**Towed underwater survey vehicle that can also hover**

**Who needs it and why**
- A marine research group surveys the seabed under tow, then stops to inspect single spots. Today that takes two vehicles.

**What it must do**
- Under tow: dive, climb and keep itself level in roll, in currents up to 5 knots, with about four lengths of cable out for one of depth.
- At rest: hold depth and heading, and move slowly ahead or astern.
- If power fails, whatever steers it stays where it is.

**Limits**
- Working depth 100 m, in seawater with stirred-up sand; up to 40 °C on deck.
- At most 2.4 m long without the tow cable's end fitting, and 1.1 m wide.
- At most 100 kg in air. It floats level in seawater, by no more than 1% of its weight, and can be ballasted for a fresh-water tank.
- Cable pull 2.1 kN, up to 15 degrees aside, from level to straight up.

**Must fit**
- Tow cable: 15 mm, 350 V DC, 2.2 kW, one data pair.
- Each flank: sonar arrays of 610 x 46 x 30 mm and 182 x 34 x 27 mm.
- Forward sonar: 62 x 96 x 40 mm, with a clear view of 120 by 20 degrees.
- Looking down: camera, lamp and altimeter, up to 50 mm across. On the back: a beacon with an M16 stem.
- Four M10 points on the back, for DIN 580 eye bolts or the tank rig's studs.

**Service**
- Any one drive can be changed without taking the frame apart.

**Volume and cost**
- Three a year.
- Aim: EUR 60,000 each without the instruments, and no more than EUR 5,000 of tooling in all.

## Design

**What the brief amounts to**

- Pressure at 100 m: 1,025 x 9.81 x 100 = 1.0 MPa.
- Side pull at 15 degrees: 2,100 x sin 15 = 544 N.
- Upward pull with four lengths of cable to one of depth, taken as straight: 2,100 / 4 = 525 N. The vehicle must push down by that much to stay deep.

**Keeping the sea out of little, not of everything**

1. *A flooded skin over a frame.* The flat hull, 420 wide and 240 high, gives the arrays upright flanks and leaves room for tunnels side by side. Kept dry, its 290 mm flats would need about 20 mm of aluminium: 1.0 x 290² / (2 x 20²) = 105 MPa. That wall weighs about 68 kg over the middle body alone. So the skin is 4 mm ASA and carries no pressure.

2. *Two dry housings, 180 across and 396 long.* The tube's 7 mm wall sees 1.0 x 180 / 14 = 13 MPa of hoop stress, and even a long one buckles only at 2 x 69,000 / 0.91 x (7 / 180)³ = 8.9 MPa. One connector cap has room for 12 ports, and the vehicle needs 18. A single tube would need connectors at both ends, and neither end could be opened without unplugging it. With two, power electronics sit aft and control and sonar electronics forward. Their connector caps face each other across a 150 mm gap.

3. *A frame of four 20 mm square rails between 9.5 mm bulkheads.* Both are 6061 aluminium, sawn or laser-cut and drilled. Polyethylene saddles carry the housings.

**Flying on the cable**

4. *Four fins, each with its own drive.* One shaft across each pair would save two drives, but could not correct roll. A bow fin is 290 by 248 mm. With a lift coefficient of 1.15 at 2.57 m/s it gives 0.5 x 1,025 x 2.57² x 0.072 x 1.15 = 280 N; a stern fin gives about 125 N. The cable pulls up ahead of the bow fins, so these must do most of the work: 560 N at full travel against the 525 N needed. Balance in pitch can raise that to 525 x 1,514 / 1,211 = 656 N. The stern fins trim pitch and help in roll.

5. *Fin torque.* Lift acts near the quarter chord, 32.5 mm ahead of the bow fin's shaft: 280 x 0.0325 = 9.1 N m. The motor and gearbox give 0.13 x 156 x 0.72 = 14.6 N m and are rated at 13. A clutch slips at 15 N m, so a knock turns the fin to its stop pin and spares the gears. Because lift would turn a free fin hard over, a spring-applied brake holds the motor when power goes.

6. *Fin shaft and bearings.* At the hub's inner face the 16 mm spar carries 280 x 142 = 39.8 N m, or about 100 MPa; it is cold-drawn 316. Under that lift, two bearings 41.5 mm apart see at most 280 x 205.5 / 41.5 = 1.4 kN. The shaft turns slowly, so high-pressure lip seals can keep the drive dry.

7. *A tow yoke in the nose.* One plate would meet the side pull with its thickness alone. Two 9.5 mm cheeks, 54 apart and closed by two webs, work as a box 73 wide. I estimate 83 MPa at worst, with the cable upright, against a yield of 160; a pull test must confirm it. The termination swings through 90 degrees on a 20 mm pin and meets a urethane-covered bar at both ends.

**Standing still**

8. *Four upright tunnels, two at each end.* One on the centre line at each end would hold depth and pitch but not roll. Thrusters hung outside would drag under tow. Each tunnel has a 106 bore and a flooded motor, which needs no shaft seal. I expect about 50 N from each.

9. *One tunnel across the bow* sets heading. It cannot hold the vehicle sideways without turning it. With the nose into the current, the stern propeller holds the place. The buyer is to be asked if that will do; if not, the stern needs a cross tunnel.

10. *An oil-filled stern pod.* In a dry pod the seal would face 10 bar at 2 m/s, while the chosen seal is good for 1 bar at that speed. A compensator keeps the oil 0.5 bar above the sea. An outer seal keeps out sand.

**Floating level**

11. PVC foam of 160 kg/m³ fills the free room. It crushes at 3.4 MPa, over three times the working pressure. Six sliding steel weights trim the vehicle. My first allowance was 75 kg; with harness and oil the sum is about 87.1 kg, on 85.4 litres.

**Leads**

12. The cable's armour is potted in a cone, so the cores carry no pull. A separate lead with a plug runs from the termination into the hull, with a bight for the swing. Bulkhead holes pass the moulded plugs before split grommets go in. Each kind of lead has its own connector.

**Making three a year**

The tooling limit rules out injection moulds.

- Nose and tail: vacuum-formed ASA halves. One tail shape serves both sides, turned over.
- Covers: flat ASA sheet, bent hot. All but the middle screws sit in slots, since over 35 K each end of the sheet moves about 1.25 mm further than the rails.
- Tunnels, rims, propellers and duct: sintered nylon, which needs no tool. Walls of 3 mm and heat-set inserts suit it.
- Fins and foam: routed from plate and board.
- Housings, caps and actuator cases: turned or milled aluminium, hard anodised. Fin and propeller shafts: turned 316, with ground journals.
- Yoke cheeks, trays and brackets: laser-cut and bent 5052.
- Bought: motors, gearboxes, bearings, seals, connectors, converters, sonars and six zinc anodes.

**Putting it together**

1. Try each clutch with a torque wrench. Build the actuators, tunnels and oil-filled pod on the bench, and leak-test all but the flooded tunnels.
2. Fill and close both housings.
3. Stand the saddles on the lower rails; add keel plate, housings, straps and foam.
4. Add the lateral tunnel and upper rails, then the complete bow and stern bays.
5. Fit sonars, termination and harness, then skin and fins. Trim in still water.

**Check against the brief**

- Three a year: met; no process needs a larger run.
- Cost and tooling: not costed; quotes are needed against the EUR 60,000 and 5,000. The shared tail shape, bent covers and sintered parts serve the aim.
- Length: met, 2,073 mm of 2,400 from yoke to duct. Width: met, 930 mm of 1,100 over the fins.
- Mass: met by estimate, 87 kg of 100.
- Buoyancy: 85.4 x 1.025 = 87.5 kg, so 0.5% light, of 1% allowed, on estimated masses; the first build must be weighed and its foam corrected, and level trim tested. For fresh water, four weights come out.
- Cable pull, 15 degrees aside, level to upright: not shown yet. Flanges, pin and termination must be worked out with the side pull on its 350 mm arm, then pull-tested.
- Dive, climb and roll at 5 knots: not shown yet, and to be tested. At full cable pull the bow fins are up to 96 N short, and the balance in pitch is not proven: the moments must be worked out with drag and the cable's forward pull, and the fins enlarged if need be. There is no rudder, so heading under tow follows the cable.
- Hover: depth, heading and slow travel to be tested. Sideways place is not held independently.
- Power failure: the fins are held by their brakes, at 0.2 x 156 = 31 N m, through clutches that slip at 15 N m against 9.1 N m of lift torque.
- 100 m: to be tested under pressure. Sand: wear of the flooded sleeve bearings, and of the propeller shaft under its seals, is to be tested.
- 40 °C on deck: the covers' slots allow 1.5 mm each way, against 1.25. The electronics rely on the sea for cooling, so their heat in still air is to be worked out, and running them on deck tested.
- 350 V, 2.2 kW: the thrusters' rated 1,870 W draws 1,928 W through the converter and leaves 272 W for the rest. The controller must limit peaks; to be tested.
- Cable and data pair: met, with a 16 mm bore, 10 A contacts for 2,200 / 350 = 6.3 A, and a one-pair modem.
- Instruments: all have seats. The forward window, 156 by 52, clears the sonar's view, 150 by 45 at the skin. Met.
- M10 points: met, four in the upper rails.
- Service: with the skin off, actuators, upright tunnels and pod unbolt from the frame. The lateral motor and propeller draw out through their tunnel's mouth; removing the lateral tunnel is to be tried on the first build.

design.py (build123d, millimetres) builds the pieces and their assembly, and ends with product, the parts list, where each made piece names the folder of its shop programs. Its other words: bodies: what moves as one, the first standing still; joins: how the copies of a body hold; joints: a tree, each at 0 in the pose drawn; holds_by: the pair that keeps a setting, or hand, or load; stops: copies that meet at the end of a range; couples: gears, screws, belts and cables; cables: drawn only; order: each copy with the way it comes from, and how far; show: about six seconds of the product at work; slack: loose by nature, but captive; yearly: how many are made in a year; spec: the ratings, loads, sizes and flows of such a product; drives: what moves each axis; balances: it walks, flies, swims or balances; unit: two parts of one bought reducer or screw. Part 1 of 5:

FILE: design.py
"""Towed survey vehicle with hovering thrusters: a flooded skin over a frame, two dry housings, four fins and six thrusters."""

import functools
import math

from build123d import *


# ---- Hull. Heights named V are measured from the hull's middle plane. ----
HULL_W, HULL_H, EDGE_R, SKIN = 420, 240, 65, 4
MID = HULL_H / 2
CROWN = 3  # back, belly and front fall away from the centre line, as draft for the formed halves
BOW_SEAM, STERN_SEAM, SEAM_GAP, CENTRE_GAP, SPLIT_V = 620, -520, 2, 0.6, -4
NOSE_FOOT, NOSE_RAKE, NOSE_CORNER_R = 950, 17, 110
TAIL_ROWS = [(-645, 210, 120), (-700, 201, 112), (-765, 158, 89), (-820, 92, 66), (-843, 58, 53)]  # x, half width, half height
TAIL_END_R = 46
RIM_R, RIM_DEPTH = 72, 10
RIM_FOOT_V = 84  # under the skin a rim ends in a level land, where the bilge would draw it out to a feather
RECESS_R, RECESS_DEPTH, HUB_HOLE_R = 45, 8, 30
YOKE_SLOT_X, YOKE_SLOT_V, YOKE_SLOT_HALF, YOKE_SLOT_R = 925, 45, 39, 6
LEAD_SLOT_X, LEAD_SLOT_L, LEAD_SLOT_W = 694, 82, 18
SCAN_WINDOW_V, SCAN_WINDOW_W, SCAN_WINDOW_H = -69, 156, 52  # clears a fan of 120 by 20 degrees from the sonar's whole face
COVER_SLIDE = 1.5  # each way, at a cover's screws: over 35 K its ends grow 1.25 more than the rails

# ---- Axes ----
BOW_FIN_X, BOW_FIN_V, BOW_FIN_ANGLE = 725, 10, 12
STERN_FIN_X, STERN_FIN_V, STERN_FIN_ANGLE = -486, 0, 12
FIN_TRAVEL, FIN_STOP = 30, 35
TUNNEL_Y, TUNNEL_STANDOFF = 120, 83
LATERAL_V, LATERAL_STANDOFF = -18, 62
PIVOT_X, PIVOT_V, TOW_ANGLE, TOW_TRAVEL = 1028, 102, 52, 90

# ---- Fins ----
FIN_T, FIN_EDGE_T, FIN_FLAT_AFT = 22, 3, 20
BOW_FIN = (105, 185, 248)  # chord ahead of the shaft, chord behind it, span
STERN_FIN = (66, 144, 150)
HUB_D, HUB_Y, FIN_Y = 56, 199, 217
STOP_PIN_R, STOP_PIN_D, SPAR_D, SPAR_END, SPAR_SCREW_Y = 21.5, 8, 16, 332, 275
DRIVE_PIN_XS = (21, -17)  # unequal, so that a fin goes on one way round only

# ---- Fin actuator, along its axis from the hull's centre plane ----
CASE_W, CASE_BORE, CASE_Y, WEB_Y, WEB_T, CASE_END = 70, 54, 14, 108, 6, 142
CASE_BOLT_YS, CASE_BOLT_V, CASE_PORT_Y, COVER_PCD, COVER_T, SPIGOT_L = (72, 120), 26, 40, 62, 8, 10
GEAR_D, GEAR_L, MOTOR_L, GEAR_PCD, GEAR_PILOT_D, GEAR_SHAFT_D, GEAR_RATIO = 42, 56, 26, 35, 28, 10, 156
BRAKE_D, BRAKE_L = 32, 14
DOME_D, DOME_H, DOME_BORE, DOME_PCD, DOME_RING, DOME_GROOVE_W, DOME_GROOVE_DEPTH, HEADER_L = 48, 15, 24, 41, (28, 2), 2.7, 1.5, 5
SHAFT_D, SHAFT_Y, SHAFT_SHOULDER_D, SOCKET_L, SOCKET_KEY_L = 17, 119, 21, 23, 20
FIN_BEARING, FIN_BEARING_Y = (17, 35, 10, 22.8), 172  # 6003: bore, outside, width, inner ring
SOCKET_BEARING, SOCKET_BEARING_Y, SOCKET_COLLAR_D, SOCKET_COLLAR_L = (25, 37, 7, 28.8), 132, 28, 8  # 6805
CLUTCH_RING, SLIP_TORQUE, SLEEVE_HEAD_L, SLEEVE_L, KEYWAY_R = (17, 19, 14), 15, 4, 22, 0.5  # tolerance ring: shaft, bore, width; N m
FIN_SEAL, FIN_SEAL_Y, SEAL_SPACER, BOSS_D, BOSS_END = (17, 30, 6), 184, (22, 30, 2), 50, 198
RETAINER_PCD, STOP_NOTCH_R, STOP_NOTCH_DEPTH, HUB_KEY_Y, HUB_KEY_L = 43, 17, 5, 209, 14
SMALL_CORD, SMALL_GROOVE_W, SMALL_GROOVE_DEPTH = 2.5, 3.4, 2

# ---- Frame ----
PLATE_T, SHEET_T, CHEEK_T, SHELF_T, SADDLE_T, SKIN_CLEAR = 9.53, 3.04, 9.53, 6.35, 19, 1
BOW_WALL_X = BOW_FIN_X + CASE_W / 2  # each drive bulkhead's face toward the middle
STERN_WALL_X = STERN_FIN_X - CASE_W / 2
LATERAL_WALL_X = BOW_SEAM - LATERAL_STANDOFF
BOW_TUNNEL_X = BOW_WALL_X + PLATE_T + TUNNEL_STANDOFF
STERN_TUNNEL_X = STERN_WALL_X - PLATE_T - TUNNEL_STANDOFF
RAIL, RAIL_Y, RAIL_NOTCH_W = 20, 130, 28
BAY_X = 68  # middle of the housing bay
FOAM_T, THIN_FOAM_T, FOAM_CLEAR, FOAM_Y, STRIP_YS, STRIP_V, TIE_Y, TIE_V = 92, 66, 2, 93, (22, 90), 42, 165, 45
DEEP_FOAM_Y, DEEP_FOAM_V, BOW_FOAM_YS, BOW_FOAM_V = 172, -82, (52, 197), 46
NOSE_FOAM_X, NOSE_FOAM_Y, NOSE_FOAM_AFT_Y = 795, 58, 140
SADDLE_XS = [BAY_X + way * (FOAM_T + SADDLE_T / 2 + k * (3 * FOAM_T + SADDLE_T)) for way, k in ((-1, 1), (-1, 0), (1, 0), (1, 1))]
FOAM_FROM, FOAM_TO = SADDLE_XS[0] - SADDLE_T / 2 - THIN_FOAM_T, SADDLE_XS[-1] + SADDLE_T / 2 + THIN_FOAM_T
FOAM_XS, THIN_FOAM_XS = [BAY_X - FOAM_T, BAY_X], [FOAM_FROM, FOAM_TO - THIN_FOAM_T]
DEEP_FOAM_XS = [x + SADDLE_T / 2 + k * FOAM_T for x in SADDLE_XS[::2] for k in range(3)]
COVER_SCREW_XS = [-490 + 179 * k for k in range(7)]
NOSE_SCREW_X, STUD_XS = 660, (-462, 712)
RIDGE_W, RIDGE_H, RIDGE_L, RIDGE_SCREW_Y, RIDGE_SCREW_XS, RIDGE_BOLT_V = 60, 20, 105, 18, (35, 90), 105
STAY_D, STAY_L, STAY_Y, STAY_V = 16, 240, 32, 50
POD_X = STERN_WALL_X - 2 * PLATE_T - STAY_L
LINER_BOLT_V, LATERAL_BOLT_Y, LATERAL_BOLT_V, YOKE_BOLT_Y, YOKE_BOLT_V = 68, 90, 44, 60, 68
STRAP_W, STRAP_T, STRAP_SCREW_Y, STRAP_HALF, LEDGE_V = 18, 3.04, 104, 114, -1
BARREL_NUT_D, BARREL_NUT_L, BARREL_NUT_AT, SADDLE_HOLE_DEPTH = 10, 18, 14, 24
LANE_Y, LANE_V, KEEL_V, KEEL_W, KEEL_WAIST_W, KEEL_WINDOW_W, KEEL_SCREW_Y = 142, -42, -104, 190, 144, 40, 70
TRIM_L, TRIM_W, TRIM_H, TRIM_Y, TRIM_XS = 80, 40, 20, 58, (-215, -115, 340)
ANODE_XS, KEEL_ANODE, RAIL_EARTH_XS, BRACKET_EARTH_X = (-385, 505), (BAY_X + 46, -60), (-352, BAY_X, 536), 365
BELLY = {"Camera": (BAY_X, 0, 50, 42), "Lamp": (BAY_X - 55, -58, 40, 34), "Altimeter": (BAY_X + 55, 58, 36, 34)}  # x, y, diameter, height

# ---- Sonars and beacon ----
ARRAY_L, ARRAY_H, ARRAY_V, ARRAY_DEPTH, ARRAY_TILT, ARRAY_SCREW_X = 610, 46, -29, 30, 8, 280
POD_SONAR_L, POD_SONAR_H, POD_SONAR_DEPTH, POD_SONAR_TILT, POD_SONAR_PLUG_L, POD_SONAR_SCREW_X = 182, 34, 27, 35, 52, 76
BRACKET_Y, BRACKET_TOP_V, BRACKET_BEND_V, BRACKET_TAB_L = 177, -4, -54, 36
WINDOW_GAP, WINDOW_ANGLES = 2, (40, 59)  # how far round the bilge the cover is open at the plug and at the lower unit
BEACON_X, BEACON_D, BEACON_H = -143, 38, 28
STUD_AF, STUD_HEX_H, STUD_BALL_D, STUD_BALL_H, STUD_NECK_D, STUD_THREAD, STUD_THREAD_L = 14, 10, 14, 19, 10, 10, 18
SCANNER, SCANNER_FACE_X, SHELF_END_X, SHELF_NECK_W = (62, 96, 40), 953, 936, 40

# ---- Tow termination, along its axis from the pivot ----
TOW_D, BARREL_BORE, TOW_THREAD, BARREL_FROM, BARREL_TO, HEAD_TO, RELIEF_TO = 66, 58, 60, 44, 267, 350, 392
TONGUE_TO, TOW_SPIGOT_L, CHEEK_GAP, CHEEK_R, TOW_PIN_D = 36, 16, 54, 34, 20
BUSH_D, BUSH_L, BUSH_FLANGE_D, BUSH_FLANGE_T, TONGUE_PLAY = 23, 21.5, 30, 1.5, 0.5  # ISO 3547 flanged bush
TONGUE_W = CHEEK_GAP - 2 * BUSH_FLANGE_T - TONGUE_PLAY
TOW_STOP_R, TOW_STOP_ANGLE, TOW_STOP_D, STOP_SPIGOT_D, STOP_SPIGOT_L, BUFFER_D, JAW_R, TONGUE_ROOT = 40, 190, 18, 16, 9, 24, 46, 28
YOKE_WEB_L, YOKE_WEB_T, YOKE_WEB_BOLT_XS, YOKE_WEBS = 100, 20, (-36, 0, 36), [(132, 72, 0), (134, 26, 24)]  # ahead of the bulkhead, height, slope
PIN_AF, PIN_HEAD_T, PIN_PLAY, PIN_THREAD, PIN_THREAD_L, PIN_WASHER_T, SPLIT_PIN_D, SPLIT_PIN_AT = 27, 8, 1, 12, 25, 3, 3.2, 19.5
HORN_X, HORN_V, HORN_R, YOKE_FLANGE_Y, YOKE_HALF_H, CHEEK_BEND_R = 978, 135, 17, 84, 86, 15
BRANCH_D, BRANCH_ANGLE, BRANCH_TIP, BRANCH_L, BRANCH_SLOT = 26, 25, (-52, 81), 80, (123, 48, 18)
BRANCH_FACE, LEAD_PLUG_TIP = 16, -14  # along the branch
BRANCH_LAP, BRANCH_FOOT_T = 6, 2  # the branch ends in a foot round the barrel's slot, since a feather edge doesn't sinter
BRANCH_SPIGOT_L, BRANCH_THROAT = 5, (20, 12)  # the throat blunts the lip where the lead's slanted bore leaves the spigot
CRADLE_R, CRADLE_DROP, LEAD_LANDING_X = 11, 5, 880
LEAD_SOCKET_D, LEAD_SOCKET_L, LEAD_THREAD, LEAD_THREAD_L, LEAD_COLLAR_T, DRAIN_D = 14, 20, 16, 8, 3, 5
CABLE_D, LEAD_D = 15, 10
CONE_D, CONE_L, SPLICE_D, SPLICE_L, RELIEF_SEAT_D, RELIEF_SEAT_L, LOCK_SCREW_IN = 44, 55, 26, 50, 30, 14, 9.5

# ---- Tunnel thrusters, along the axis from the tunnel's middle ----
TUNNEL_R, MOUTH_R, FLARE_FROM, LINER_WALL, TIP_GAP = 53, 67, 60, 3, 2
STRUT_V, CUP_D, BASE_D, BASE_H, BELL_D, BELL_H, BASE_PCD, BELL_PCD = -48, 48, 40, 12, 40, 38, 24, 16
LATERAL_HALF, SOCKET_DEPTH = 148, 12
TUNNEL_PITCH, MAIN_PITCH = 75, 95

# ---- Stern thruster, aft from the tail plate ----
POD_D, POD_STRAIGHT, POD_SHOULDER, POD_SHOULDER_D, POD_END, POD_NOSE_D = 88, 108, 130, 68, 152, 42
DUCT_D, DUCT_BORE, DUCT_FROM, DUCT_L, DUCT_PCD, MAIN_PROP_AT = 160, 136, 125, 106, 55, 178
POD_BORE, POD_CAP_T, POD_SPIGOT_L, POD_PCD, POD_BOLT_Y, POD_BOLT_V, POD_PORT_R, COMPENSATOR_D = 72, 10, 14, 80, 25, 13, 25, 36
STATOR_D, STATOR_BORE, STATOR_AT, STATOR_L, ROTOR_BORE = 70, 43, 46, 45, 18
POD_BEARING, POD_BEARING_ATS = (15, 32, 9, 20.4), (15, 118)  # 6002
POD_SEAL, SAND_SEAL, GREASE_ROOM_D, GREASE_ROOM_L, GREASE_VENT_D = (15, 26, 7), (15, 30, 7), 27.5, 3, 2
PROP_SEAT_D, PROP_HUB_FROM, PROP_SEAT_END, SHEAR_PIN_AT = 12, 154, 190, 159
BLEED_AT, BLEED_ANGLE = 76, 45  # the screw head on the neck's starboard side, from straight down
WEAR_SCREW_AT, WEAR_SCREW_ANGLES, WEAR_SCREW_SUNK = 182, (72, 81), 1.5  # the pair of screw heads on the duct's starboard side
WEAR_RING_D, WEAR_RING_FROM, WEAR_RING_TO, PRINT_PLAY, DUCT_INSERT_D, DUCT_INSERT_L = 142, 160, 210, 0.4, 5.6, 4.7

# ---- Dry housings, inward from the connector cap's face ----
TUBE_D, TUBE_BORE, SEAL_BORE, MOUTH_BORE, MOUTH_L, TUBE_L, HOUSING_GAP = 180, 166, 170, 172, 10, 372, 150  # the seal bore is cut 2 a side into the raw tube
CAP_T, CAP_SPIGOT_L, CAP_FLOOR, VENT_FLOOR, CAP_RECESS_D, CAP_SCREW_AT, CAP_GROOVE_ATS = 12, 30, 16, 12, 140, 18, (28, 35.5)
LARGE_CORD, LARGE_GROOVE_W, LARGE_GROOVE_DEPTH = 3.5, 4.7, 2.8
HOUSING_L = TUBE_L + 2 * CAP_T
PRY_W, CAP_SCREW_DEPTH, BOND_ANGLE, FOOT_CLEAR = 4, 9.5, -60, 1.5
KEY_W, KEY_T, KEY_FROM, KEY_TO, KEY_SCREW_R, KEY_SCREW_Y, KEY_PLAY = 44, 6.35, 70, 112, 79, 12, 0.4
PORT_R, PORT_COUNT, PLUG_L, EARTH_V, VENT_V, CONVERTER_V = 56, 12, 32, 39, -45, 16
TRAY_END, TRAY_W, TRAY_FLANGE_W, TRAY_FLANGE_H, TRAY_SCREW_Y, TRAY_SCREW_V, FOOT_T = 346, 136, 60, 30, 18, 20, 4
BOARD_X, BOARD_T, STANDOFF_D, STANDOFF_L, WIRE_HOLE = 192, 1.6, 4.2, 10, (134, 0, 18)
TRAY_T, TRAY_BEND_R = 3.42, 3.5  # the units' screws end inside the sheet, clear of the units on its other face
SPACER_H = STANDOFF_L - TRAY_T
POWER_BOARD, CONTROL_BOARD, BOARD_HOLE_INSET, BOARD_CORNER_R = (92, 116), (92, 128), 5, 3
MODULES = {"Thruster driver": (64, 38, 16), "Main converter": (110, 44, 14), "Service converter": (66, 52, 22), "Contactor": (60, 44, 40),  # length, width, height
           "Fin driver": (60, 46, 16), "Computer": (110, 100, 28), "Sonar processor": (70, 52, 22), "Cable modem": (70, 46, 20),
           "Ethernet switch": (58, 48, 18), "Attitude sensor": (58, 36, 22), "Inlet fuse": (80, 40, 32)}
POWER_LAYOUT = {"Thruster driver": [(x, y, -1) for x in (90, 294) for y in (-42, 0, 42)], "Inlet fuse": [(196, 0, 1)],  # x, y, upper or lower face
                "Service converter": [(88, -38, 1)], "Contactor": [(88, 34, 1)]}
CONTROL_LAYOUT = {"Fin driver": [(x, y, -1) for x in (92, 292) for y in (-30, 30)], "Computer": [(278, 0, 1)], "Sonar processor": [(180, 34, 1)],
                  "Cable modem": [(180, -36, 1)], "Ethernet switch": [(90, 34, 1)], "Attitude sensor": [(90, -36, 1)]}

# ---- Standard sizes ----
PITCH = {3: 0.5, 4: 0.7, 5: 0.8, 6: 1, 8: 1.25, 10: 1.5, 12: 1.75}
CLEARANCE = {3: 3.4, 4: 4.5, 5: 5.5, 6: 6.6, 8: 9}  # ISO 273 medium
SINK = {4: 9.2, 6: 13.7}  # for ISO 10642 heads
CAP_HEAD = {3: (5.5, 2.5), 4: (7, 3), 5: (8.5, 4), 6: (10, 5), 8: (13, 6)}  # ISO 4762: head, key
FINE_PITCH, PORT_THREAD, LARGE_PORT_THREAD, FIT, PRESS, LEAD_IN, GLUE_GAP = 1.5, 12, 16, 0.06, 0.02, 0.5, 0.15
JOURNAL_OVER, TRACK_UNDER = 0.01, 0.04  # a bearing seat is k6; a seal track is smaller, so that the bearing passes without scoring it

HULL = Pos(0, 0, MID)
SIDES = (1, -1)  # port, starboard
CORNERS = [(side, up) for up in (-1, 1) for side in SIDES]
ON_BASE = (Align.CENTER, Align.CENTER, Align.MIN)
FLIP = Rot(180, 0, 0)


def sin(degrees):
    return math.sin(math.radians(degrees))


def cos(degrees):
    return math.cos(math.radians(degrees))


def tan(degrees):
    return math.tan(math.radians(degrees))


def facing(at, normal):
    """A place on a face: its z is the face's outward normal."""
    return Plane(at, z_dir=normal).location


def bolt_circle(pcd, count, z, start=45, up=1):
    return [facing((pcd / 2 * cos(a), pcd / 2 * sin(a), z), (0, 0, up)) for a in (start + 360 * k / count for k in range(count))]


def on_skin(x, y, up, inset=0):
    """A place on the back (up = 1) or the belly (-1), so far under the skin."""
    lean = math.copysign(CROWN, y)
    return Pos(x, y, up * (HULL_H / 2 - abs(y) * tan(CROWN))) * Rot(-lean if up > 0 else 180 + lean, 0, 0) * Pos(0, 0, -inset)


def outline(points, radii=None):
    """A face through corner points; radii rounds the corners that it names by index."""
    with BuildSketch() as sketch:
        Polygon(*(points if sum(a[0] * b[1] - a[1] * b[0] for a, b in zip(points, points[1:] + points[:1])) > 0 else points[::-1]), align=None)
        for index, radius in (radii or {}).items():
            fillet(sketch.vertices().sort_by_distance((*points[index], 0))[0], radius)
    return sketch.sketch


def lathe_section(profile, radii=None):
    """Half the section of a round piece, from (diameter, z) corners."""
    return Plane.XZ * outline([(d / 2, z) for d, z in profile], radii)


def drill_depth(size, depth):
    return depth + 3 * PITCH[size]


class Drilled(BasePartObject):
    """A blind hole that ends in the drill's point."""

    def __init__(self, d, depth):
        section = lathe_section([(0, 0), (d, 0), (d, -depth), (0, -depth - d / 2 / tan(59))])
        super().__init__(Solid.revolve(section.face(), 360, Axis.Z), mode=Mode.SUBTRACT)


class Tapped(BasePartObject):
    """A blind metric thread, with its core hole three pitches deeper."""

    def __init__(self, size, depth):
        core, deep = size - PITCH[size], drill_depth(size, depth)
        section = lathe_section([(0, 0), (size, 0), (size, -depth), (core, -depth), (core, -deep), (0, -deep - core / 2 / tan(59))])
        super().__init__(Solid.revolve(section.face(), 360, Axis.Z), mode=Mode.SUBTRACT)


def sink_profile(size, wall):
    d, top = CLEARANCE[size], SINK[size]
    return [(top, 1), (top, 0), (d, (d - top) / 2), (d, -wall - 1)]


class Countersunk(BasePartObject):
    """A clearance hole for a countersunk screw, through so much wall; with slide, a slot that reaches so far each way along x."""

    def __init__(self, size, wall, slide=0):
        profile = sink_profile(size, wall)
        hole = Solid.revolve(lathe_section([(0, 1), *profile, (0, -wall - 1)]).face(), 360, Axis.Z)
        if slide:
            section = Plane.YZ.offset(-slide) * outline([(side * d / 2, z) for side in SIDES for d, z in profile[::side]])
            hole = Solid.extrude(section.face(), (2 * slide, 0, 0)).fuse(*[Pos(way * slide, 0) * hole for way in SIDES])
        super().__init__(hole, mode=Mode.SUBTRACT)


# ======================================================================== Skin

def half_section(inset=0, half_w=HULL_W / 2, half_h=HULL_H / 2, radius=EDGE_R, start=0):
    """The port half of the hull's section, so far inside the skin."""
    a, h = half_w - inset, half_h - inset / cos(CROWN)
    corners = [(start, start * tan(CROWN) - h), (a, a * tan(CROWN) - h), (a, h - a * tan(CROWN)), (start, h - start * tan(CROWN))]
    return outline(corners, {1: radius - inset, 2: radius - inset})


def hull_section(inset):
    a, h = HULL_W / 2 - inset, HULL_H / 2 - inset / cos(CROWN)
    v = h - a * tan(CROWN)
    return outline([(0, -h), (a, -v), (a, v), (0, h), (-a, v), (-a, -v)], {k: EDGE_R - inset for k in (1, 2, 4, 5)})


@functools.cache
def nose_body(inset, aft=BOW_SEAM - 40, start=0):
    """The port half of the nose as a solid: a raked front, round in plan, with rounded edges."""
    a, h, low = HULL_W / 2 - inset, HULL_H / 2 - inset / cos(CROWN), -HULL_H / 2 - 10
    fronts = [(v, NOSE_FOOT + (v + MID) * tan(NOSE_RAKE) - inset / cos(NOSE_RAKE)) for v in (low, -low)]
    with BuildPart() as body:
        loft([Plane.XY.offset(v) * outline([(aft, start), (x - start * tan(CROWN), start), (x - a * tan(CROWN), a), (aft, a)], {2: NOSE_CORNER_R - inset})
              for v, x in fronts], ruled=True)
        crown = outline([(y, up * (h - y * tan(CROWN))) for y, up in ((-50, -1), (HULL_W, -1), (HULL_W, 1), (-50, 1))])
        extrude(Plane.YZ * crown, 2 * NOSE_FOOT, mode=Mode.INTERSECT)
        back_and_belly = [f for f in body.faces() if abs(f.normal_at().Z) > 0.9]
        fillet([e for f in back_and_belly for e in f.edges() if e.center().X > aft + 1 and e.center().Y > start + 1], EDGE_R - inset)
    return body.part


@functools.cache
def tail_body(inset, fore=STERN_SEAM + 40, start=0):
    """The port half of the tail as a solid; its room runs on past the open end."""
    line = Edge.make_spline([Vector(row) for row in TAIL_ROWS], [Vector(-1, 0, 0), Vector(-1, -1.6, -0.7)])
    spots = [(line @ (k / 14), line % (k / 14)) for k in range(15)]
    if inset:
        spots.append((spots[-1][0] + spots[-1][1] * 6, spots[-1][1]))
    narrowing = (EDGE_R - TAIL_END_R) / (HULL_H / 2 - TAIL_ROWS[-1][2])
    sections = []
    for p, way in spots:
        side, top = way.Y / way.X, way.Z / way.X
        corner = (side + top) * cos(45) - narrowing * top * (2 * cos(45) - 1)
        in_side, in_top, in_corner = (inset * math.hypot(1, slope) for slope in (side, top, corner))
        radius = EDGE_R - narrowing * (HULL_H / 2 - p.Z) - ((in_side + in_top) * cos(45) - in_corner) / (2 * cos(45) - 1)
        sections.append(Plane.YZ.offset(p.X) * half_section(0, min(p.Y, HULL_W / 2) - in_side, min(p.Z, HULL_H / 2) - in_top / cos(CROWN), min(radius, p.Y - in_side - 1), start))
    with BuildPart() as body:
        loft(sections)
        extrude(sections[0], fore - TAIL_ROWS[0][0], dir=(1, 0, 0))
    return body.part


def ridge_screws(wall_x, way, sides=(1,)):
    return [on_skin(wall_x + way * (PLATE_T + x), side * RIDGE_SCREW_Y, up) for side in sides for up in SIDES for x in RIDGE_SCREW_XS]


def nose_screws(sides=(1,)):
    return [place for side in sides for place in ridge_screws(BOW_WALL_X, 1, (side,)) + [on_skin(NOSE_SCREW_X, side * RAIL_Y, up) for up in SIDES]]


FIXED_SCREW_XS, SLIDING_SCREW_XS = COVER_SCREW_XS[3:4], COVER_SCREW_XS[:3] + COVER_SCREW_XS[4:]  # the sliding ones are only run up snug


def cover_screws(up, xs=COVER_SCREW_XS, sides=SIDES):
    return [on_skin(x, side * RAIL_Y, up) for side in sides for x in xs]


STUD_HOLE_D = 30  # passes the 25 collar of an eye bolt DIN 580 M10, which seats on the rail
LATERAL_HOLE_R, RIM_HOLE_R, RECESS_HOLE_R = TUNNEL_R + LINER_WALL + 1, RIM_R + GLUE_GAP, RECESS_R + GLUE_GAP
NOSE_SEAM_X, TAIL_SEAM_X = BOW_SEAM + SEAM_GAP / 2, STERN_SEAM - SEAM_GAP / 2


@functools.cache
def make_port_nose():
    with BuildPart() as nose:
        add(nose_body(0, NOSE_SEAM_X, CENTRE_GAP / 2))
        add(nose_body(SKIN, start=-20), mode=Mode.SUBTRACT)
        with Locations((BOW_TUNNEL_X, TUNNEL_Y, 0)):
            Hole(RIM_HOLE_R)
        with BuildSketch(Plane.XZ.offset(-HULL_W / 2 + 30)):
            with Locations((BOW_FIN_X, BOW_FIN_V)):
                Circle(RECESS_HOLE_R)
            with Locations((BOW_SEAM, LATERAL_V)):
                Circle(LATERAL_HOLE_R)
        extrude(amount=-40, mode=Mode.SUBTRACT)
        with BuildSketch(Plane.XY.offset(YOKE_SLOT_V + YOKE_SLOT_R)):
            with Locations((YOKE_SLOT_X + 75, 0)):
                RectangleRounded(150, 2 * YOKE_SLOT_HALF, 10)
            with Locations((LEAD_SLOT_X, 0)):
                SlotOverall(LEAD_SLOT_L, LEAD_SLOT_W)
        extrude(amount=MID, mode=Mode.SUBTRACT)
        with BuildSketch(Plane.YZ.offset(YOKE_SLOT_X - 10)):
            with Locations((0, SCAN_WINDOW_V)):
                RectangleRounded(SCAN_WINDOW_W, SCAN_WINDOW_H, 10)
            with Locations((0, YOKE_SLOT_V + 10)):
                RectangleRounded(2 * YOKE_SLOT_HALF, 20, YOKE_SLOT_R)
        extrude(amount=100, mode=Mode.SUBTRACT)
        with Locations(*nose_screws()):
            Countersunk(4, SKIN)
        with Locations(on_skin(STUD_XS[1], RAIL_Y, 1).position):
            Hole(STUD_HOLE_D / 2, 2 * SKIN)
    return nose.part


def mirrored(piece, plane=Plane.XZ):
    with BuildPart() as twin:
        mirror(piece, about=plane)
    return twin.part


def make_starboard_nose():
    return mirrored(make_port_nose())


def make_tail_half():
    """Serves both sides, turned over."""
    with BuildPart() as tail:
        add(tail_body(0, TAIL_SEAM_X, CENTRE_GAP / 2))
        add(tail_body(SKIN, start=-20), mode=Mode.SUBTRACT)
        with Locations((STERN_TUNNEL_X, TUNNEL_Y, 0)):
            Hole(RIM_HOLE_R)
        with Locations(*ridge_screws(STERN_WALL_X, -1)):
            Countersunk(4, SKIN)
    return tail.part


COVER_FROM, COVER_TO, RIDGE_R = STERN_SEAM + SEAM_GAP / 2, BOW_SEAM - SEAM_GAP / 2, 40
BILGE_Y = HULL_W / 2 - EDGE_R  # centre of the section's corner arcs
BILGE_V = HULL_H / 2 - BILGE_Y * tan(CROWN) - EDGE_R / cos(CROWN)
BEACON_THREAD = 16


def cover_blank(up):
    with BuildPart() as cover:
        with BuildSketch(Plane.YZ.offset(COVER_FROM)) as section:
            add(hull_section(0))
            add(hull_section(SKIN), mode=Mode.SUBTRACT)
            for radius, inset in ((RIDGE_R + SKIN, 0), (RIDGE_R, SKIN)):
                fillet(section.vertices().sort_by_distance((0, up * (HULL_H / 2 - inset), 0))[0], radius)
            split(bisect_by=Plane.XZ.offset(-SPLIT_V - up * SEAM_GAP / 2), keep=Keep.BOTTOM if up > 0 else Keep.TOP)
        extrude(amount=COVER_TO - COVER_FROM)
        with BuildSketch(Plane.XZ):
            with Locations((STERN_FIN_X, STERN_FIN_V)):
                Circle(HUB_HOLE_R)
            with Locations((BOW_SEAM, LATERAL_V)):
                Circle(LATERAL_HOLE_R)
        extrude(amount=HULL_W, both=True, mode=Mode.SUBTRACT)
        with Locations(*cover_screws(up, FIXED_SCREW_XS)):
            Countersunk(4, SKIN)
        with Locations(*cover_screws(up, SLIDING_SCREW_XS)):
            Countersunk(4, SKIN, COVER_SLIDE)
    return cover.part


def make_upper_cover():
    with BuildPart() as cover:
        add(cover_blank(1))
        with Locations(*[on_skin(STUD_XS[0], side * RAIL_Y, 1) for side in SIDES]):
            Hole(STUD_HOLE_D / 2, 2 * SKIN)
        with Locations((BEACON_X, 0, MID)):
            Hole(BEACON_THREAD / 2 + 0.5, 2 * SKIN)
    return cover.part


SONAR_WINDOWS = [(BAY_X - POD_SONAR_L / 2 - WINDOW_GAP, BAY_X + POD_SONAR_L / 2 + WINDOW_GAP, WINDOW_ANGLES[1]),  # from, to, angle round the bilge
                 (BAY_X, BAY_X + POD_SONAR_L / 2 + POD_SONAR_PLUG_L + WINDOW_GAP, WINDOW_ANGLES[0]),
                 (BAY_X - ARRAY_L / 2 - WINDOW_GAP, BAY_X + ARRAY_L / 2 + WINDOW_GAP, 6)]


def make_lower_cover():
    with BuildPart() as cover:
        add(cover_blank(-1))
        for start, end, angle in SONAR_WINDOWS:
            edge = (BILGE_Y + 2 * EDGE_R * cos(angle), -BILGE_V - 2 * EDGE_R * sin(angle))
            for side in SIDES:
                window = outline([(side * y, v) for y, v in [(BILGE_Y, 0), (BILGE_Y, -BILGE_V), edge, (HULL_W, -BILGE_V), (HULL_W, 0)]])
                extrude(Plane.YZ.offset(start) * window, end - start, mode=Mode.SUBTRACT)
        for x, y, d, _ in BELLY.values():
            with Locations((x, y, -MID)):
                Hole(d / 2, 20)
    return cover.part


def about_tunnel(body, inset):
    """The nose or tail, so far inside the skin, with the port tunnel's axis as its origin."""
    return Pos(-(BOW_TUNNEL_X if body is nose_body else STERN_TUNNEL_X), -TUNNEL_Y, 0) * body(inset)


@functools.cache
def tunnel_rim(body, up):
    foot_r = TUNNEL_R + (MOUTH_R - TUNNEL_R) * (RIM_FOOT_V - FLARE_FROM) / (MID - FLARE_FROM)
    with BuildPart() as rim:
        revolve(lathe_section([(2 * r, up * v) for r, v in [(foot_r, RIM_FOOT_V), (MOUTH_R, MID), (RIM_R, MID), (RIM_R, RIM_FOOT_V)]]), Axis.Z)
        add(about_tunnel(body, 0), mode=Mode.INTERSECT)
        add(about_tunnel(body, RIM_DEPTH), mode=Mode.SUBTRACT)
    return rim.part


def make_port_bow_top_rim():
    return tunnel_rim(nose_body, 1)


def make_port_bow_bottom_rim():
    return tunnel_rim(nose_body, -1)


def make_starboard_bow_top_rim():
    return mirrored(tunnel_rim(nose_body, 1))


def make_starboard_bow_bottom_rim():
    return mirrored(tunnel_rim(nose_body, -1))


def make_right_stern_rim():
    return tunnel_rim(tail_body, 1)


def make_left_stern_rim():
    return mirrored(tunnel_rim(tail_body, 1), Plane.XY)


def about_flank(v):
    """The hull's section, for a piece whose z points out through the flank at that height and whose y is up."""
    return Plane.ZY.offset(-100) * Pos(0, -v) * hull_section(0)


def make_hub_recess():
    top, floor = HULL_W / 2, HULL_W / 2 - RECESS_DEPTH
    with BuildPart() as recess:
        revolve(lathe_section([(2 * HUB_HOLE_R, floor), (2 * RECESS_R - 16, floor), (2 * RECESS_R - 4, top), (2 * RECESS_R, top), (2 * RECESS_R, floor),
                               (2 * RECESS_R - 6, floor - 3), (2 * HUB_HOLE_R, floor - 3)], {1: 6}), Axis.Z)
        extrude(about_flank(BOW_FIN_V), 200, mode=Mode.INTERSECT)
    return recess.part


def make_lateral_mouth():
    bore, outside, start = 2 * TUNNEL_R, 2 * (TUNNEL_R + LINER_WALL), LATERAL_HALF - SOCKET_DEPTH
    with BuildPart() as mouth:
        revolve(lathe_section([(bore, start), (outside - 1, start), (outside, start + 1), (outside, HULL_W / 2 + 1), (bore, HULL_W / 2 + 1)]), Axis.Z)
        extrude(about_flank(LATERAL_V), 200, mode=Mode.INTERSECT)
    return mouth.part


# ======================================================================== Fins

def fin_section(ahead, behind):
    """Round nose, parallel past the spar, then one arc to the trailing edge."""
    with BuildSketch() as section:
        with BuildLine() as upper:
            nose = CenterArc((ahead - FIN_T / 2, 0), FIN_T / 2, 0, 90)
            flat = Line(nose @ 1, (-FIN_FLAT_AFT, FIN_T / 2))
            taper = TangentArc(flat @ 1, (-behind, FIN_EDGE_T / 2), tangent=(-1, 0))
            Line(taper @ 1, (-behind, 0))
            mirror(upper.line, Plane.XZ)
        make_face()
    return section.sketch


FIN_SCREWS = [facing((0, up * FIN_T / 2, SPAR_SCREW_Y - FIN_Y), (0, up, 0)) for up in SIDES]
DRIVE_PIN_DEPTH, SPAR_BORE, SPAR_DEPTH = 16, SPAR_D + 0.1, SPAR_END - FIN_Y + 2


def fin_pin_holes(way):
    """The stern's hubs (way = -1) are turned half round."""
    return [facing((way * x, 0, 0), (0, 0, -1)) for x in DRIVE_PIN_XS]


def fin(ahead, behind, span, way):
    with BuildPart() as blade:
        extrude(fin_section(ahead, behind), span)
        with Locations(FLIP):
            Drilled(SPAR_BORE, SPAR_DEPTH)
        with Locations(*fin_pin_holes(way)):
            Drilled(6.2, DRIVE_PIN_DEPTH)
        with Locations(*FIN_SCREWS):
            Countersunk(4, FIN_T / 2 - 2)
    return blade.part


def make_bow_fin():
    return fin(*BOW_FIN, 1)


def make_stern_fin():
    return fin(*STERN_FIN, -1)


HUB_KEY_W, HUB_KEYWAY_TO = 5, 10.3  # DIN 6885 on a 16 shaft
HUB_PIN_DEPTH, STOP_PIN_DEPTH, STOP_PIN_L, SET_SCREW_L = 13, 12, 16, 16
HUB_DRIVE_PINS = [Pos(x, 0, FIN_Y) for x in DRIVE_PIN_XS]
HUB_STOP_PIN = facing((0, STOP_PIN_R, HUB_Y), (0, 0, -1))
HUB_SET_HOLE = facing((0, -HUB_D / 2, (HUB_Y + FIN_Y) / 2), (0, -1, 0))
HUB_PROFILE = [(SPAR_D + 1, HUB_Y), (HUB_D - 1, HUB_Y), (HUB_D, HUB_Y + 0.5), (HUB_D, FIN_Y - 2), (HUB_D - 4, FIN_Y), (SPAR_D, FIN_Y), (SPAR_D, HUB_Y + 0.5)]


def make_fin_hub():
    with BuildPart() as hub:
        revolve(lathe_section(HUB_PROFILE), Axis.Z)
        with Locations((0, 0, HUB_Y)):
            Box(HUB_KEYWAY_TO, HUB_KEY_W, FIN_Y - HUB_Y, align=(Align.MIN, Align.CENTER, Align.MIN), mode=Mode.SUBTRACT)
        with Locations(*HUB_DRIVE_PINS):
            Drilled(6 - PRESS, HUB_PIN_DEPTH)
        with Locations(HUB_STOP_PIN):
            Drilled(STOP_PIN_D - PRESS, STOP_PIN_DEPTH)
        with Locations(HUB_SET_HOLE):
            Hole(2.5, HUB_D / 2)
    return hub.part


# ======================================================================== Fin actuator

def ring_groove(d, at, width, depth):
    """The corners of an O-ring groove in a spigot of diameter d, in rising z."""
    return [(d, at - width / 2), (d - 2 * depth, at - width / 2), (d - 2 * depth, at + width / 2), (d, at + width / 2)]


CASE_PROFILE = [(CASE_BORE + 2, CASE_Y), (CASE_BORE, CASE_Y + 2), (CASE_BORE, WEB_Y), (GEAR_PILOT_D, WEB_Y),
                (GEAR_PILOT_D, WEB_Y + WEB_T), (CASE_BORE, WEB_Y + WEB_T), (CASE_BORE, CASE_END - 2), (CASE_BORE + 2, CASE_END)]
CASE_COVER_HOLES = bolt_circle(COVER_PCD, 4, CASE_Y, up=-1) + bolt_circle(COVER_PCD, 4, CASE_END)
CASE_FOOT_HOLES = [facing((CASE_W / 2, up * CASE_BOLT_V, y), (1, 0, 0)) for y in CASE_BOLT_YS for up in SIDES]
DOME_SEAT, FILL_PORT = [facing((0, up * CASE_W / 2, CASE_PORT_Y), (0, up, 0)) for up in SIDES]
CASE_DOME_HOLES = [DOME_SEAT * hole for hole in bolt_circle(DOME_PCD, 4, 0)]
GEAR_SCREWS = bolt_circle(GEAR_PCD, 4, WEB_Y + WEB_T)
DRIVE_WIRE_R, WEB_WIRE_HOLE_D = 23.5, 6
WEB_WIRE_HOLE = Pos(0, DRIVE_WIRE_R, WEB_Y + WEB_T)


@functools.cache
def make_right_actuator_case():
    """Dry inside. The wiring dome covers the opening underneath; the port on top serves the vacuum test and the fill with dry gas."""
    with BuildPart() as case:
        with Locations((0, 0, CASE_Y)):
            Box(CASE_W, CASE_W, CASE_END - CASE_Y, align=ON_BASE)
        revolve(lathe_section([(0, CASE_Y), *CASE_PROFILE, (0, CASE_END)]), Axis.Z, mode=Mode.SUBTRACT)
        with Locations(*CASE_COVER_HOLES):
            Tapped(4, 10)
        with Locations(*CASE_FOOT_HOLES):
            Tapped(6, 13)
        with Locations(FILL_PORT):
            Hole(PORT_THREAD / 2, 12)
        with Locations(DOME_SEAT):
            Hole(DOME_BORE / 2, 12)
        with Locations(*CASE_DOME_HOLES):
            Tapped(3, 6)
        with Locations(*GEAR_SCREWS):
            Hole(CLEARANCE[4] / 2, WEB_T)
        with Locations(WEB_WIRE_HOLE):
            Hole(WEB_WIRE_HOLE_D / 2, WEB_T)
    return case.part


def make_left_actuator_case():
    return mirrored(make_right_actuator_case())


PORT_THREAD_L = 8
DOME_ROOM, DOME_SCREWS, DOME_PORT = DOME_H - PORT_THREAD_L, bolt_circle(DOME_PCD, 4, DOME_H), Pos(0, 0, DOME_H)


def make_wiring_dome():
    """Room for the drive's plug and the bends of its leads. It takes the connector on the bench, and goes on without turning."""
    groove, rim = DOME_RING[0], DOME_RING[0] + 2 * DOME_GROOVE_W
    with BuildPart() as dome:
        revolve(lathe_section([(DOME_BORE, 0), (groove, 0), (groove, DOME_GROOVE_DEPTH), (rim, DOME_GROOVE_DEPTH), (rim, 0), (DOME_D, 0), (DOME_D, DOME_H),
                               (PORT_THREAD, DOME_H), (PORT_THREAD, DOME_ROOM), (DOME_BORE, DOME_ROOM)]), Axis.Z)
        with Locations(*DOME_SCREWS):
            Hole(CLEARANCE[3] / 2)
    return dome.part


COVER_D, CASE_SPIGOT_D = CASE_W - 1, CASE_BORE - FIT
REAR_RING_Y, FRONT_RING_Y = CASE_Y + SPIGOT_L / 2, CASE_END - SPIGOT_L / 2
CASE_CAP_Y, CASE_CAP_END, CASE_CAP_RECESS = CASE_Y - COVER_T, CASE_Y + SPIGOT_L, (42, 13)
CASE_CAP_SCREWS = bolt_circle(COVER_PCD, 4, CASE_CAP_Y, up=-1)


def make_actuator_cap():
    recess_d, recess_depth = CASE_CAP_RECESS
    with BuildPart() as cap:
        revolve(lathe_section([(0, CASE_CAP_Y), (COVER_D, CASE_CAP_Y), (COVER_D, CASE_Y), (CASE_SPIGOT_D, CASE_Y),
                               *ring_groove(CASE_SPIGOT_D, REAR_RING_Y, SMALL_GROOVE_W, SMALL_GROOVE_DEPTH - FIT / 2),
                               (CASE_SPIGOT_D, CASE_CAP_END - 1), (CASE_SPIGOT_D - 1, CASE_CAP_END), (recess_d, CASE_CAP_END),
                               (recess_d, CASE_CAP_END - recess_depth), (0, CASE_CAP_END - recess_depth)]), Axis.Z)
        with Locations(*CASE_CAP_SCREWS):
            Hole(CLEARANCE[4] / 2, COVER_T)
    return cap.part


CARRIER_Y, CARRIER_FLANGE_END, CARRIER_LIP_D, END_PLAY = CASE_END - SPIGOT_L, CASE_END + COVER_T, 27, 0.2
CARRIER_STEP, CARRIER_SEAT_END = SOCKET_BEARING_Y + SOCKET_BEARING[2] + 1, FIN_BEARING_Y + FIN_BEARING[2] + END_PLAY
CARRIER_SEATS = [(SOCKET_BEARING[1] + 1, CARRIER_Y), (SOCKET_BEARING[1], CARRIER_Y + LEAD_IN), (SOCKET_BEARING[1], CARRIER_STEP), (FIN_BEARING[1], CARRIER_STEP + 2),
                 (FIN_BEARING[1], CARRIER_SEAT_END), (CARRIER_LIP_D, CARRIER_SEAT_END)]
CARRIER_SCREWS = bolt_circle(COVER_PCD, 4, CARRIER_FLANGE_END)
RETAINER_HOLES = bolt_circle(RETAINER_PCD, 3, CARRIER_Y, 0, -1)
STOP_NOTCH_W = STOP_PIN_D + 1


def stop_notch():
    """The way of the hub's stop pin, open to the rim of the boss."""
    middle = STOP_NOTCH_R + STOP_NOTCH_W / 2
    half = FIN_STOP - math.degrees((STOP_NOTCH_W - STOP_PIN_D) / 2 / middle)
    with BuildSketch() as notch:
        SlotArc(Edge.make_circle(middle, start_angle=90 - half, end_angle=90 + half), STOP_NOTCH_W)
        for end in (90 - half, 90 + half):
            with Locations(Rot(0, 0, end) * Pos(middle + 5, 0)):
                Rectangle(10, STOP_NOTCH_W)
        Polygon((middle * cos(90 - half), middle * sin(90 - half)), (2 * middle * cos(90 - half), 2 * middle * sin(90 - half)),
                (-2 * middle * cos(90 - half), 2 * middle * sin(90 - half)), (-middle * cos(90 - half), middle * sin(90 - half)), (0, middle), align=None)
    return notch.sketch


def make_bearing_carrier():
    seal_d = FIN_SEAL[1]
    with BuildPart() as carrier:
        revolve(lathe_section([(CASE_SPIGOT_D - 1, CARRIER_Y), (CASE_SPIGOT_D, CARRIER_Y + 1),
                               *ring_groove(CASE_SPIGOT_D, FRONT_RING_Y, SMALL_GROOVE_W, SMALL_GROOVE_DEPTH - FIT / 2),
                               (CASE_SPIGOT_D, CASE_END), (COVER_D, CASE_END), (COVER_D, CARRIER_FLANGE_END), (BOSS_D, CARRIER_FLANGE_END), (BOSS_D, BOSS_END),
                               (seal_d + 1, BOSS_END), (seal_d, BOSS_END - 1), (seal_d, FIN_SEAL_Y), (CARRIER_LIP_D, FIN_SEAL_Y), *CARRIER_SEATS[::-1]]), Axis.Z)
        extrude(Plane.XY.offset(BOSS_END - STOP_NOTCH_DEPTH) * stop_notch(), STOP_NOTCH_DEPTH, mode=Mode.SUBTRACT)
        with Locations(*CARRIER_SCREWS):
            Hole(CLEARANCE[4] / 2, COVER_T)
        with Locations(*RETAINER_HOLES):
            Tapped(3, 9)
    return carrier.part


def retainer_face():
    with BuildSketch() as face:
        Circle(26)
        Circle(SOCKET_BEARING[1] / 2 - 2, mode=Mode.SUBTRACT)
        with PolarLocations(RETAINER_PCD / 2, 3):
            Circle(CLEARANCE[3] / 2, mode=Mode.SUBTRACT)
    return face.sketch


def make_bearing_retainer():
    with BuildPart() as retainer:
        extrude(retainer_face(), SHEET_T)
    return retainer.part


SPAR_FIT_D, SHOULDER_FROM, GEAR_KEY_W, GEAR_KEYWAY_TO, KEYSEAT_DEPTH = SPAR_D - 0.03, SOCKET_BEARING_Y + SOCKET_BEARING[2], 3, 6.4, 3
FIN_JOURNAL_D, FIN_TRACK_D, FIN_TRACK_FROM, FIN_TRACK_TO = SHAFT_D + JOURNAL_OVER, SHAFT_D - TRACK_UNDER, FIN_SEAL_Y - 1, HUB_Y - 1.5
SOCKET_JOURNAL_D, COLLAR_END, SOCKET_END = SOCKET_BEARING[0] + JOURNAL_OVER, SHOULDER_FROM + SOCKET_COLLAR_L, SHAFT_Y + SOCKET_L
CLUTCH_RING_Y, SLEEVE_END, SLEEVE_D, SLEEVE_HEAD_D = SHAFT_Y + SLEEVE_HEAD_L, SHAFT_Y + SLEEVE_L, CLUTCH_RING[0] - FIT, CLUTCH_RING[1] - FIT
SOCKET_STEP = CLUTCH_RING_Y + CLUTCH_RING[2] + END_PLAY
SHAFT_PROFILE = [(SOCKET_BEARING[0] - 1, SHAFT_Y), (SOCKET_JOURNAL_D, SHAFT_Y + LEAD_IN), (SOCKET_JOURNAL_D, SHOULDER_FROM), (SOCKET_COLLAR_D, SHOULDER_FROM), (SOCKET_COLLAR_D, COLLAR_END),
                 (SHAFT_SHOULDER_D, COLLAR_END + 2), (SHAFT_SHOULDER_D, FIN_BEARING_Y), (FIN_JOURNAL_D, FIN_BEARING_Y), (FIN_JOURNAL_D, FIN_TRACK_FROM), (FIN_TRACK_D, FIN_TRACK_FROM),
                 (FIN_TRACK_D, FIN_TRACK_TO), (SPAR_FIT_D, HUB_Y), (SPAR_FIT_D, SPAR_END - 1), (SPAR_FIT_D - 2, SPAR_END)]
SOCKET_PROFILE = [(CLUTCH_RING[1] + 1, SHAFT_Y), (CLUTCH_RING[1], SHAFT_Y + 1), (CLUTCH_RING[1], SOCKET_STEP), (CLUTCH_RING[0], SOCKET_STEP), (CLUTCH_RING[0], SOCKET_END)]

SLEEVE_PROFILE = [(SLEEVE_HEAD_D, SHAFT_Y), (SLEEVE_HEAD_D, CLUTCH_RING_Y), (SLEEVE_D, CLUTCH_RING_Y), (SLEEVE_D, SLEEVE_END - 1), (SLEEVE_D - 1, SLEEVE_END)]
SPAR_HOLE = facing((0, SPAR_FIT_D / 2, SPAR_SCREW_Y), (0, 1, 0))


def key_outline(length, width):
    """A round-ended key along z, seen from +x."""
    with BuildSketch(Plane.YZ) as key:
        SlotOverall(length, width, rotation=90)
    return key.sketch


def make_fin_shaft():
    """Of cold-drawn bar: 200 N on a bow fin's tip bends it at the hub with 132 MPa."""
    with BuildPart() as shaft:
        revolve(lathe_section([(0, SOCKET_END), *SOCKET_PROFILE[::-1], *SHAFT_PROFILE, (0, SPAR_END)]), Axis.Z)
        extrude(Pos(SPAR_D / 2 - KEYSEAT_DEPTH, 0, HUB_KEY_Y) * key_outline(HUB_KEY_L, HUB_KEY_W), 5, mode=Mode.SUBTRACT)
        with Locations(SPAR_HOLE):
            Hole(2, SPAR_D + 1)
    return shaft.part


def sleeve_keyway():
    """DIN 6885 on a 10 shaft, its roots rounded for the hardening."""
    return outline([(0, -GEAR_KEY_W / 2), (GEAR_KEYWAY_TO, -GEAR_KEY_W / 2), (GEAR_KEYWAY_TO, GEAR_KEY_W / 2), (0, GEAR_KEY_W / 2)], {1: KEYWAY_R, 2: KEYWAY_R})


def make_clutch_sleeve():
    """Keyed on the gearbox shaft, it drives the fin shaft through a tolerance ring. A push on the fin slips the ring a little above the gearbox's rated torque,
    and the hub's stop pin takes the rest. The encoder is on the fin's side of the ring, so the drive finds its place again."""
    with BuildPart() as sleeve:
        revolve(lathe_section([(GEAR_SHAFT_D, SHAFT_Y), *SLEEVE_PROFILE, (GEAR_SHAFT_D, SLEEVE_END)]), Axis.Z)
        extrude(Plane.XY.offset(SHAFT_Y) * sleeve_keyway(), SLEEVE_L, mode=Mode.SUBTRACT)
    return sleeve.part


def make_clutch_ring():
    return ring(SLEEVE_D - FIT, CLUTCH_RING[1] + FIT, CLUTCH_RING_Y, CLUTCH_RING_Y + CLUTCH_RING[2])


def make_hub_key():
    with BuildPart() as key:
        extrude(key_outline(HUB_KEY_L, HUB_KEY_W), HUB_KEY_W)
    return key.part


def turned(profile, radii=None):
    with BuildPart() as piece:
        revolve(lathe_section(profile, radii), Axis.Z)
    return piece.part


def ring(bore, outside, z0, z1):
    return turned([(bore, z0), (outside, z0), (outside, z1), (bore, z1)])


GEAR_Y = WEB_Y - GEAR_L
MOTOR_Y = GEAR_Y - MOTOR_L
BRAKE_Y = MOTOR_Y - BRAKE_L


def make_fin_motor_stator():
    return turned([(5, MOTOR_Y), (GEAR_D - 2, MOTOR_Y), (GEAR_D, MOTOR_Y + 1), (GEAR_D, GEAR_Y), (25, GEAR_Y), (25, MOTOR_Y + 5), (5, MOTOR_Y + 5)])


def make_fin_brake():
    """Springs apply it when the current goes: the lift acts ahead of a fin's shaft, and would turn a free fin hard over."""
    return ring(5, BRAKE_D, BRAKE_Y, MOTOR_Y)


def make_fin_motor_rotor():
    return turned([(0, BRAKE_Y + 1), (4.94, BRAKE_Y + 1), (4.94, MOTOR_Y + 5.5), (24, MOTOR_Y + 5.5), (24, GEAR_Y - 1), (9, GEAR_Y - 1), (9, GEAR_Y + 19.5), (0, GEAR_Y + 19.5)])


def make_fin_gearbox_case():
    with BuildPart() as case:
        revolve(lathe_section([(22, GEAR_Y), (GEAR_D, GEAR_Y), (GEAR_D, WEB_Y), (GEAR_PILOT_D - FIT, WEB_Y), (GEAR_PILOT_D - FIT, WEB_Y + 2), (GEAR_SHAFT_D + FIT, WEB_Y + 2),
                               (GEAR_SHAFT_D + FIT, WEB_Y - 12), (35, WEB_Y - 12), (35, GEAR_Y + 3), (22, GEAR_Y + 3)]), Axis.Z)
        with Locations(*bolt_circle(GEAR_PCD, 4, WEB_Y)):
            Hole(2, 8)
    return case.part


def make_fin_gearbox_output():
    with BuildPart() as output:
        revolve(lathe_section([(0, GEAR_Y + 20), (34, GEAR_Y + 20), (34, WEB_Y - 12.2), (GEAR_SHAFT_D - 0.02, WEB_Y - 12.2), (GEAR_SHAFT_D - 0.02, SHAFT_Y + 20.5),
                               (GEAR_SHAFT_D - 1, SHAFT_Y + 21), (0, SHAFT_Y + 21)]), Axis.Z)
        extrude(Pos(0, 0, SHAFT_Y + SOCKET_KEY_L / 2) * key_outline(SOCKET_KEY_L - 2, GEAR_KEY_W - 0.02), GEAR_KEYWAY_TO - 0.2)
        chamfer(output.faces().filter_by(Axis.X).sort_by(Axis.X)[-1].edges(), 0.25)
    return output.part


READ_HEAD_T = 3
READ_HEAD_Y = CARRIER_Y - SHEET_T - READ_HEAD_T


def make_encoder_head():
    with BuildPart() as head:
        Cylinder(25.5, READ_HEAD_T, align=ON_BASE)
        Hole(SOCKET_BEARING[0] / 2 + 1)
        with PolarLocations(RETAINER_PCD / 2, 3):
            Hole(CLEARANCE[3] / 2)
    return head.part


def make_encoder_ring():
    return ring(SOCKET_BEARING[0] + 0.05, 35, 0, 5)


def inner_ring(bearing):
    bore, _, width, land = bearing
    return ring(bore, land, 0, width)


def outer_ring(bearing):
    _, outside, width, land = bearing
    return turned([(land + 0.2, 0.3), (outside - 6, 0.3), (outside - 6, 0), (outside, 0), (outside, width), (outside - 6, width), (outside - 6, width - 0.3), (land + 0.2, width - 0.3)])


def lip_seal(size):
    """DIN 3760, its lip toward +z."""
    shaft, outside, width = size
    return turned([(shaft + 1, 0), (outside, 0), (outside, width), (outside - 3, width), (outside - 3, 2), (shaft + 4, 2), (shaft + 3, width - 1), (shaft + 1, width - 1), (shaft - 0.3, width - 2)])


def o_ring(bore, cord):
    with BuildPart() as piece:
        Torus((bore + cord) / 2, cord / 2)
    return piece.part


# ======================================================================== Frame

def rail_place(side, up, x=0, depth=0):
    """On a rail's centre line, so far under its outer face."""
    return on_skin(x, side * RAIL_Y, up, SKIN + depth)


RAIL_CENTRES = [(p.Y, p.Z) for p in (rail_place(side, up, 0, RAIL / 2).position for side, up in CORNERS)]
RAIL_FIX_XS = [*SADDLE_XS, LATERAL_WALL_X - PLATE_T / 2]
RAIL_END_HOLES = [facing((STERN_WALL_X, 0, -RAIL / 2), (-1, 0, 0)), facing((BOW_WALL_X, 0, -RAIL / 2), (1, 0, 0))]


def rail(stud_xs):
    with BuildPart() as bar:
        with Locations((STERN_WALL_X, 0, 0)):
            Box(BOW_WALL_X - STERN_WALL_X, RAIL, RAIL, align=(Align.MIN, Align.CENTER, Align.MAX))
        with Locations(*RAIL_END_HOLES):
            Tapped(8, 18)
        with Locations(*[(x, 0, 0) for x in RAIL_FIX_XS]):
            Countersunk(6, RAIL)
        with Locations(*[(x, 0, 0) for x in (*COVER_SCREW_XS, NOSE_SCREW_X)]):
            Tapped(4, 10)
        for x in stud_xs:
            with Locations((x, 0, 0)):
                Hole(STUD_THREAD / 2)
    return bar.part


def make_upper_rail():
    """The four stud points lie round the centre of mass: with eye bolts in them, the vehicle is lifted level."""
    return rail(STUD_XS)


ANODE_HOLES, RAIL_EARTH_HOLES = [[Pos(x, 0, -RAIL) * FLIP for x in xs] for xs in (ANODE_XS, RAIL_EARTH_XS)]


def make_lower_rail():
    """Bare at its ends, and where the anodes and the earth lugs lie."""
    with BuildPart() as bar:
        add(rail(()))
        with Locations(*ANODE_HOLES):
            Tapped(5, 13)
        with Locations(*RAIL_EARTH_HOLES):
            Tapped(4, 9)
    return bar.part


def windows(rectangles):
    """Pairs of round-cornered openings, from (y0, y1, v0, v1) on the port side."""
    with BuildSketch() as openings:
        for y0, y1, v0, v1 in rectangles:
            with Locations(*[(side * (y0 + y1) / 2, (v0 + v1) / 2) for side in SIDES]):
                RectangleRounded(y1 - y0, v1 - v0, 10)
    return openings.sketch


def seat_place(side, up):
    """The middle of a rail's seat in a cross plate's own plane; y points out of the hull."""
    p = rail_place(side, up, 0, RAIL).position
    return Pos(p.Y, p.Z) * Rot(0, 0, -side * CROWN if up > 0 else 180 + side * CROWN)


def rail_notches():
    with BuildSketch() as notches:
        with Locations(*[seat_place(side, up) for side, up in CORNERS]):
            RectangleRounded(RAIL_NOTCH_W, 2 * RAIL, 3.5, align=(Align.CENTER, Align.MIN))
    return notches.sketch


def rail_seats(thickness):
    return [Pos(0, 0, thickness / 2) * seat_place(side, up) * Rot(-90, 0, 0) for side, up in CORNERS]


def case_bolts(fin_v):
    return [(side * y, fin_v + up * CASE_BOLT_V) for side in SIDES for y in CASE_BOLT_YS for up in SIDES]


def both_ways(y, v):
    return [(side * y, up * v) for side in SIDES for up in SIDES]


LINER_BOLTS, RIDGE_BOLTS = both_ways(TUNNEL_Y, LINER_BOLT_V), both_ways(RIDGE_SCREW_Y, RIDGE_BOLT_V)
YOKE_BOLTS, STAYS = both_ways(YOKE_BOLT_Y, YOKE_BOLT_V), both_ways(STAY_Y, STAY_V)
LATERAL_BOLTS = [(y, LATERAL_V + v) for y, v in both_ways(LATERAL_BOLT_Y, LATERAL_BOLT_V)]
BOW_WALL_HOLES = {6: case_bolts(BOW_FIN_V) + LINER_BOLTS + RIDGE_BOLTS, 8: RAIL_CENTRES + YOKE_BOLTS}
STERN_WALL_HOLES = {6: case_bolts(STERN_FIN_V) + LINER_BOLTS + RIDGE_BOLTS, 8: RAIL_CENTRES + STAYS}
CENTRE_WAY_V, TOP_WAY_V, CLAMP_T, LEAD_WINDOW = 72, 97, 12, (36, 102, -100, -76)
LEAD_HOLE_D, CENTRE_HOLE_D = 18, 26  # before the split grommet goes in, they pass a 16 plug (tunnel motors) and a 20 plug (main motor, forward sonar)
LEAD_HOLES = [(side * TUNNEL_Y, STRUT_V) for side in SIDES]
CLAMP_SCREWS = [(side * 36, TOP_WAY_V) for side in SIDES]
RECESS_RELIEF = (HULL_W / 2 - RECESS_DEPTH - 5, HULL_W, BOW_FIN_V - 36, BOW_FIN_V + 36)
STERN_WINDOWS = [(64, 100, 56, 98), (64, 100, -98, -56)]  # the bow bulkhead is solid here, under the yoke


def drive_wall_face(way, *reliefs):
    """The bow (way = 1) or the stern bulkhead."""
    with BuildSketch() as face:
        add(hull_section(SKIN + SKIN_CLEAR))
        add(windows([(144, 184, -56, 56), *reliefs]), mode=Mode.SUBTRACT)
        with Locations((0, 0), (0, -way * CENTRE_WAY_V)):
            Circle(16, mode=Mode.SUBTRACT)
        with Locations((0, way * CENTRE_WAY_V)):
            Circle(CENTRE_HOLE_D / 2, mode=Mode.SUBTRACT)
        with Locations(*LEAD_HOLES):
            Circle(LEAD_HOLE_D / 2, mode=Mode.SUBTRACT)
    return face.sketch
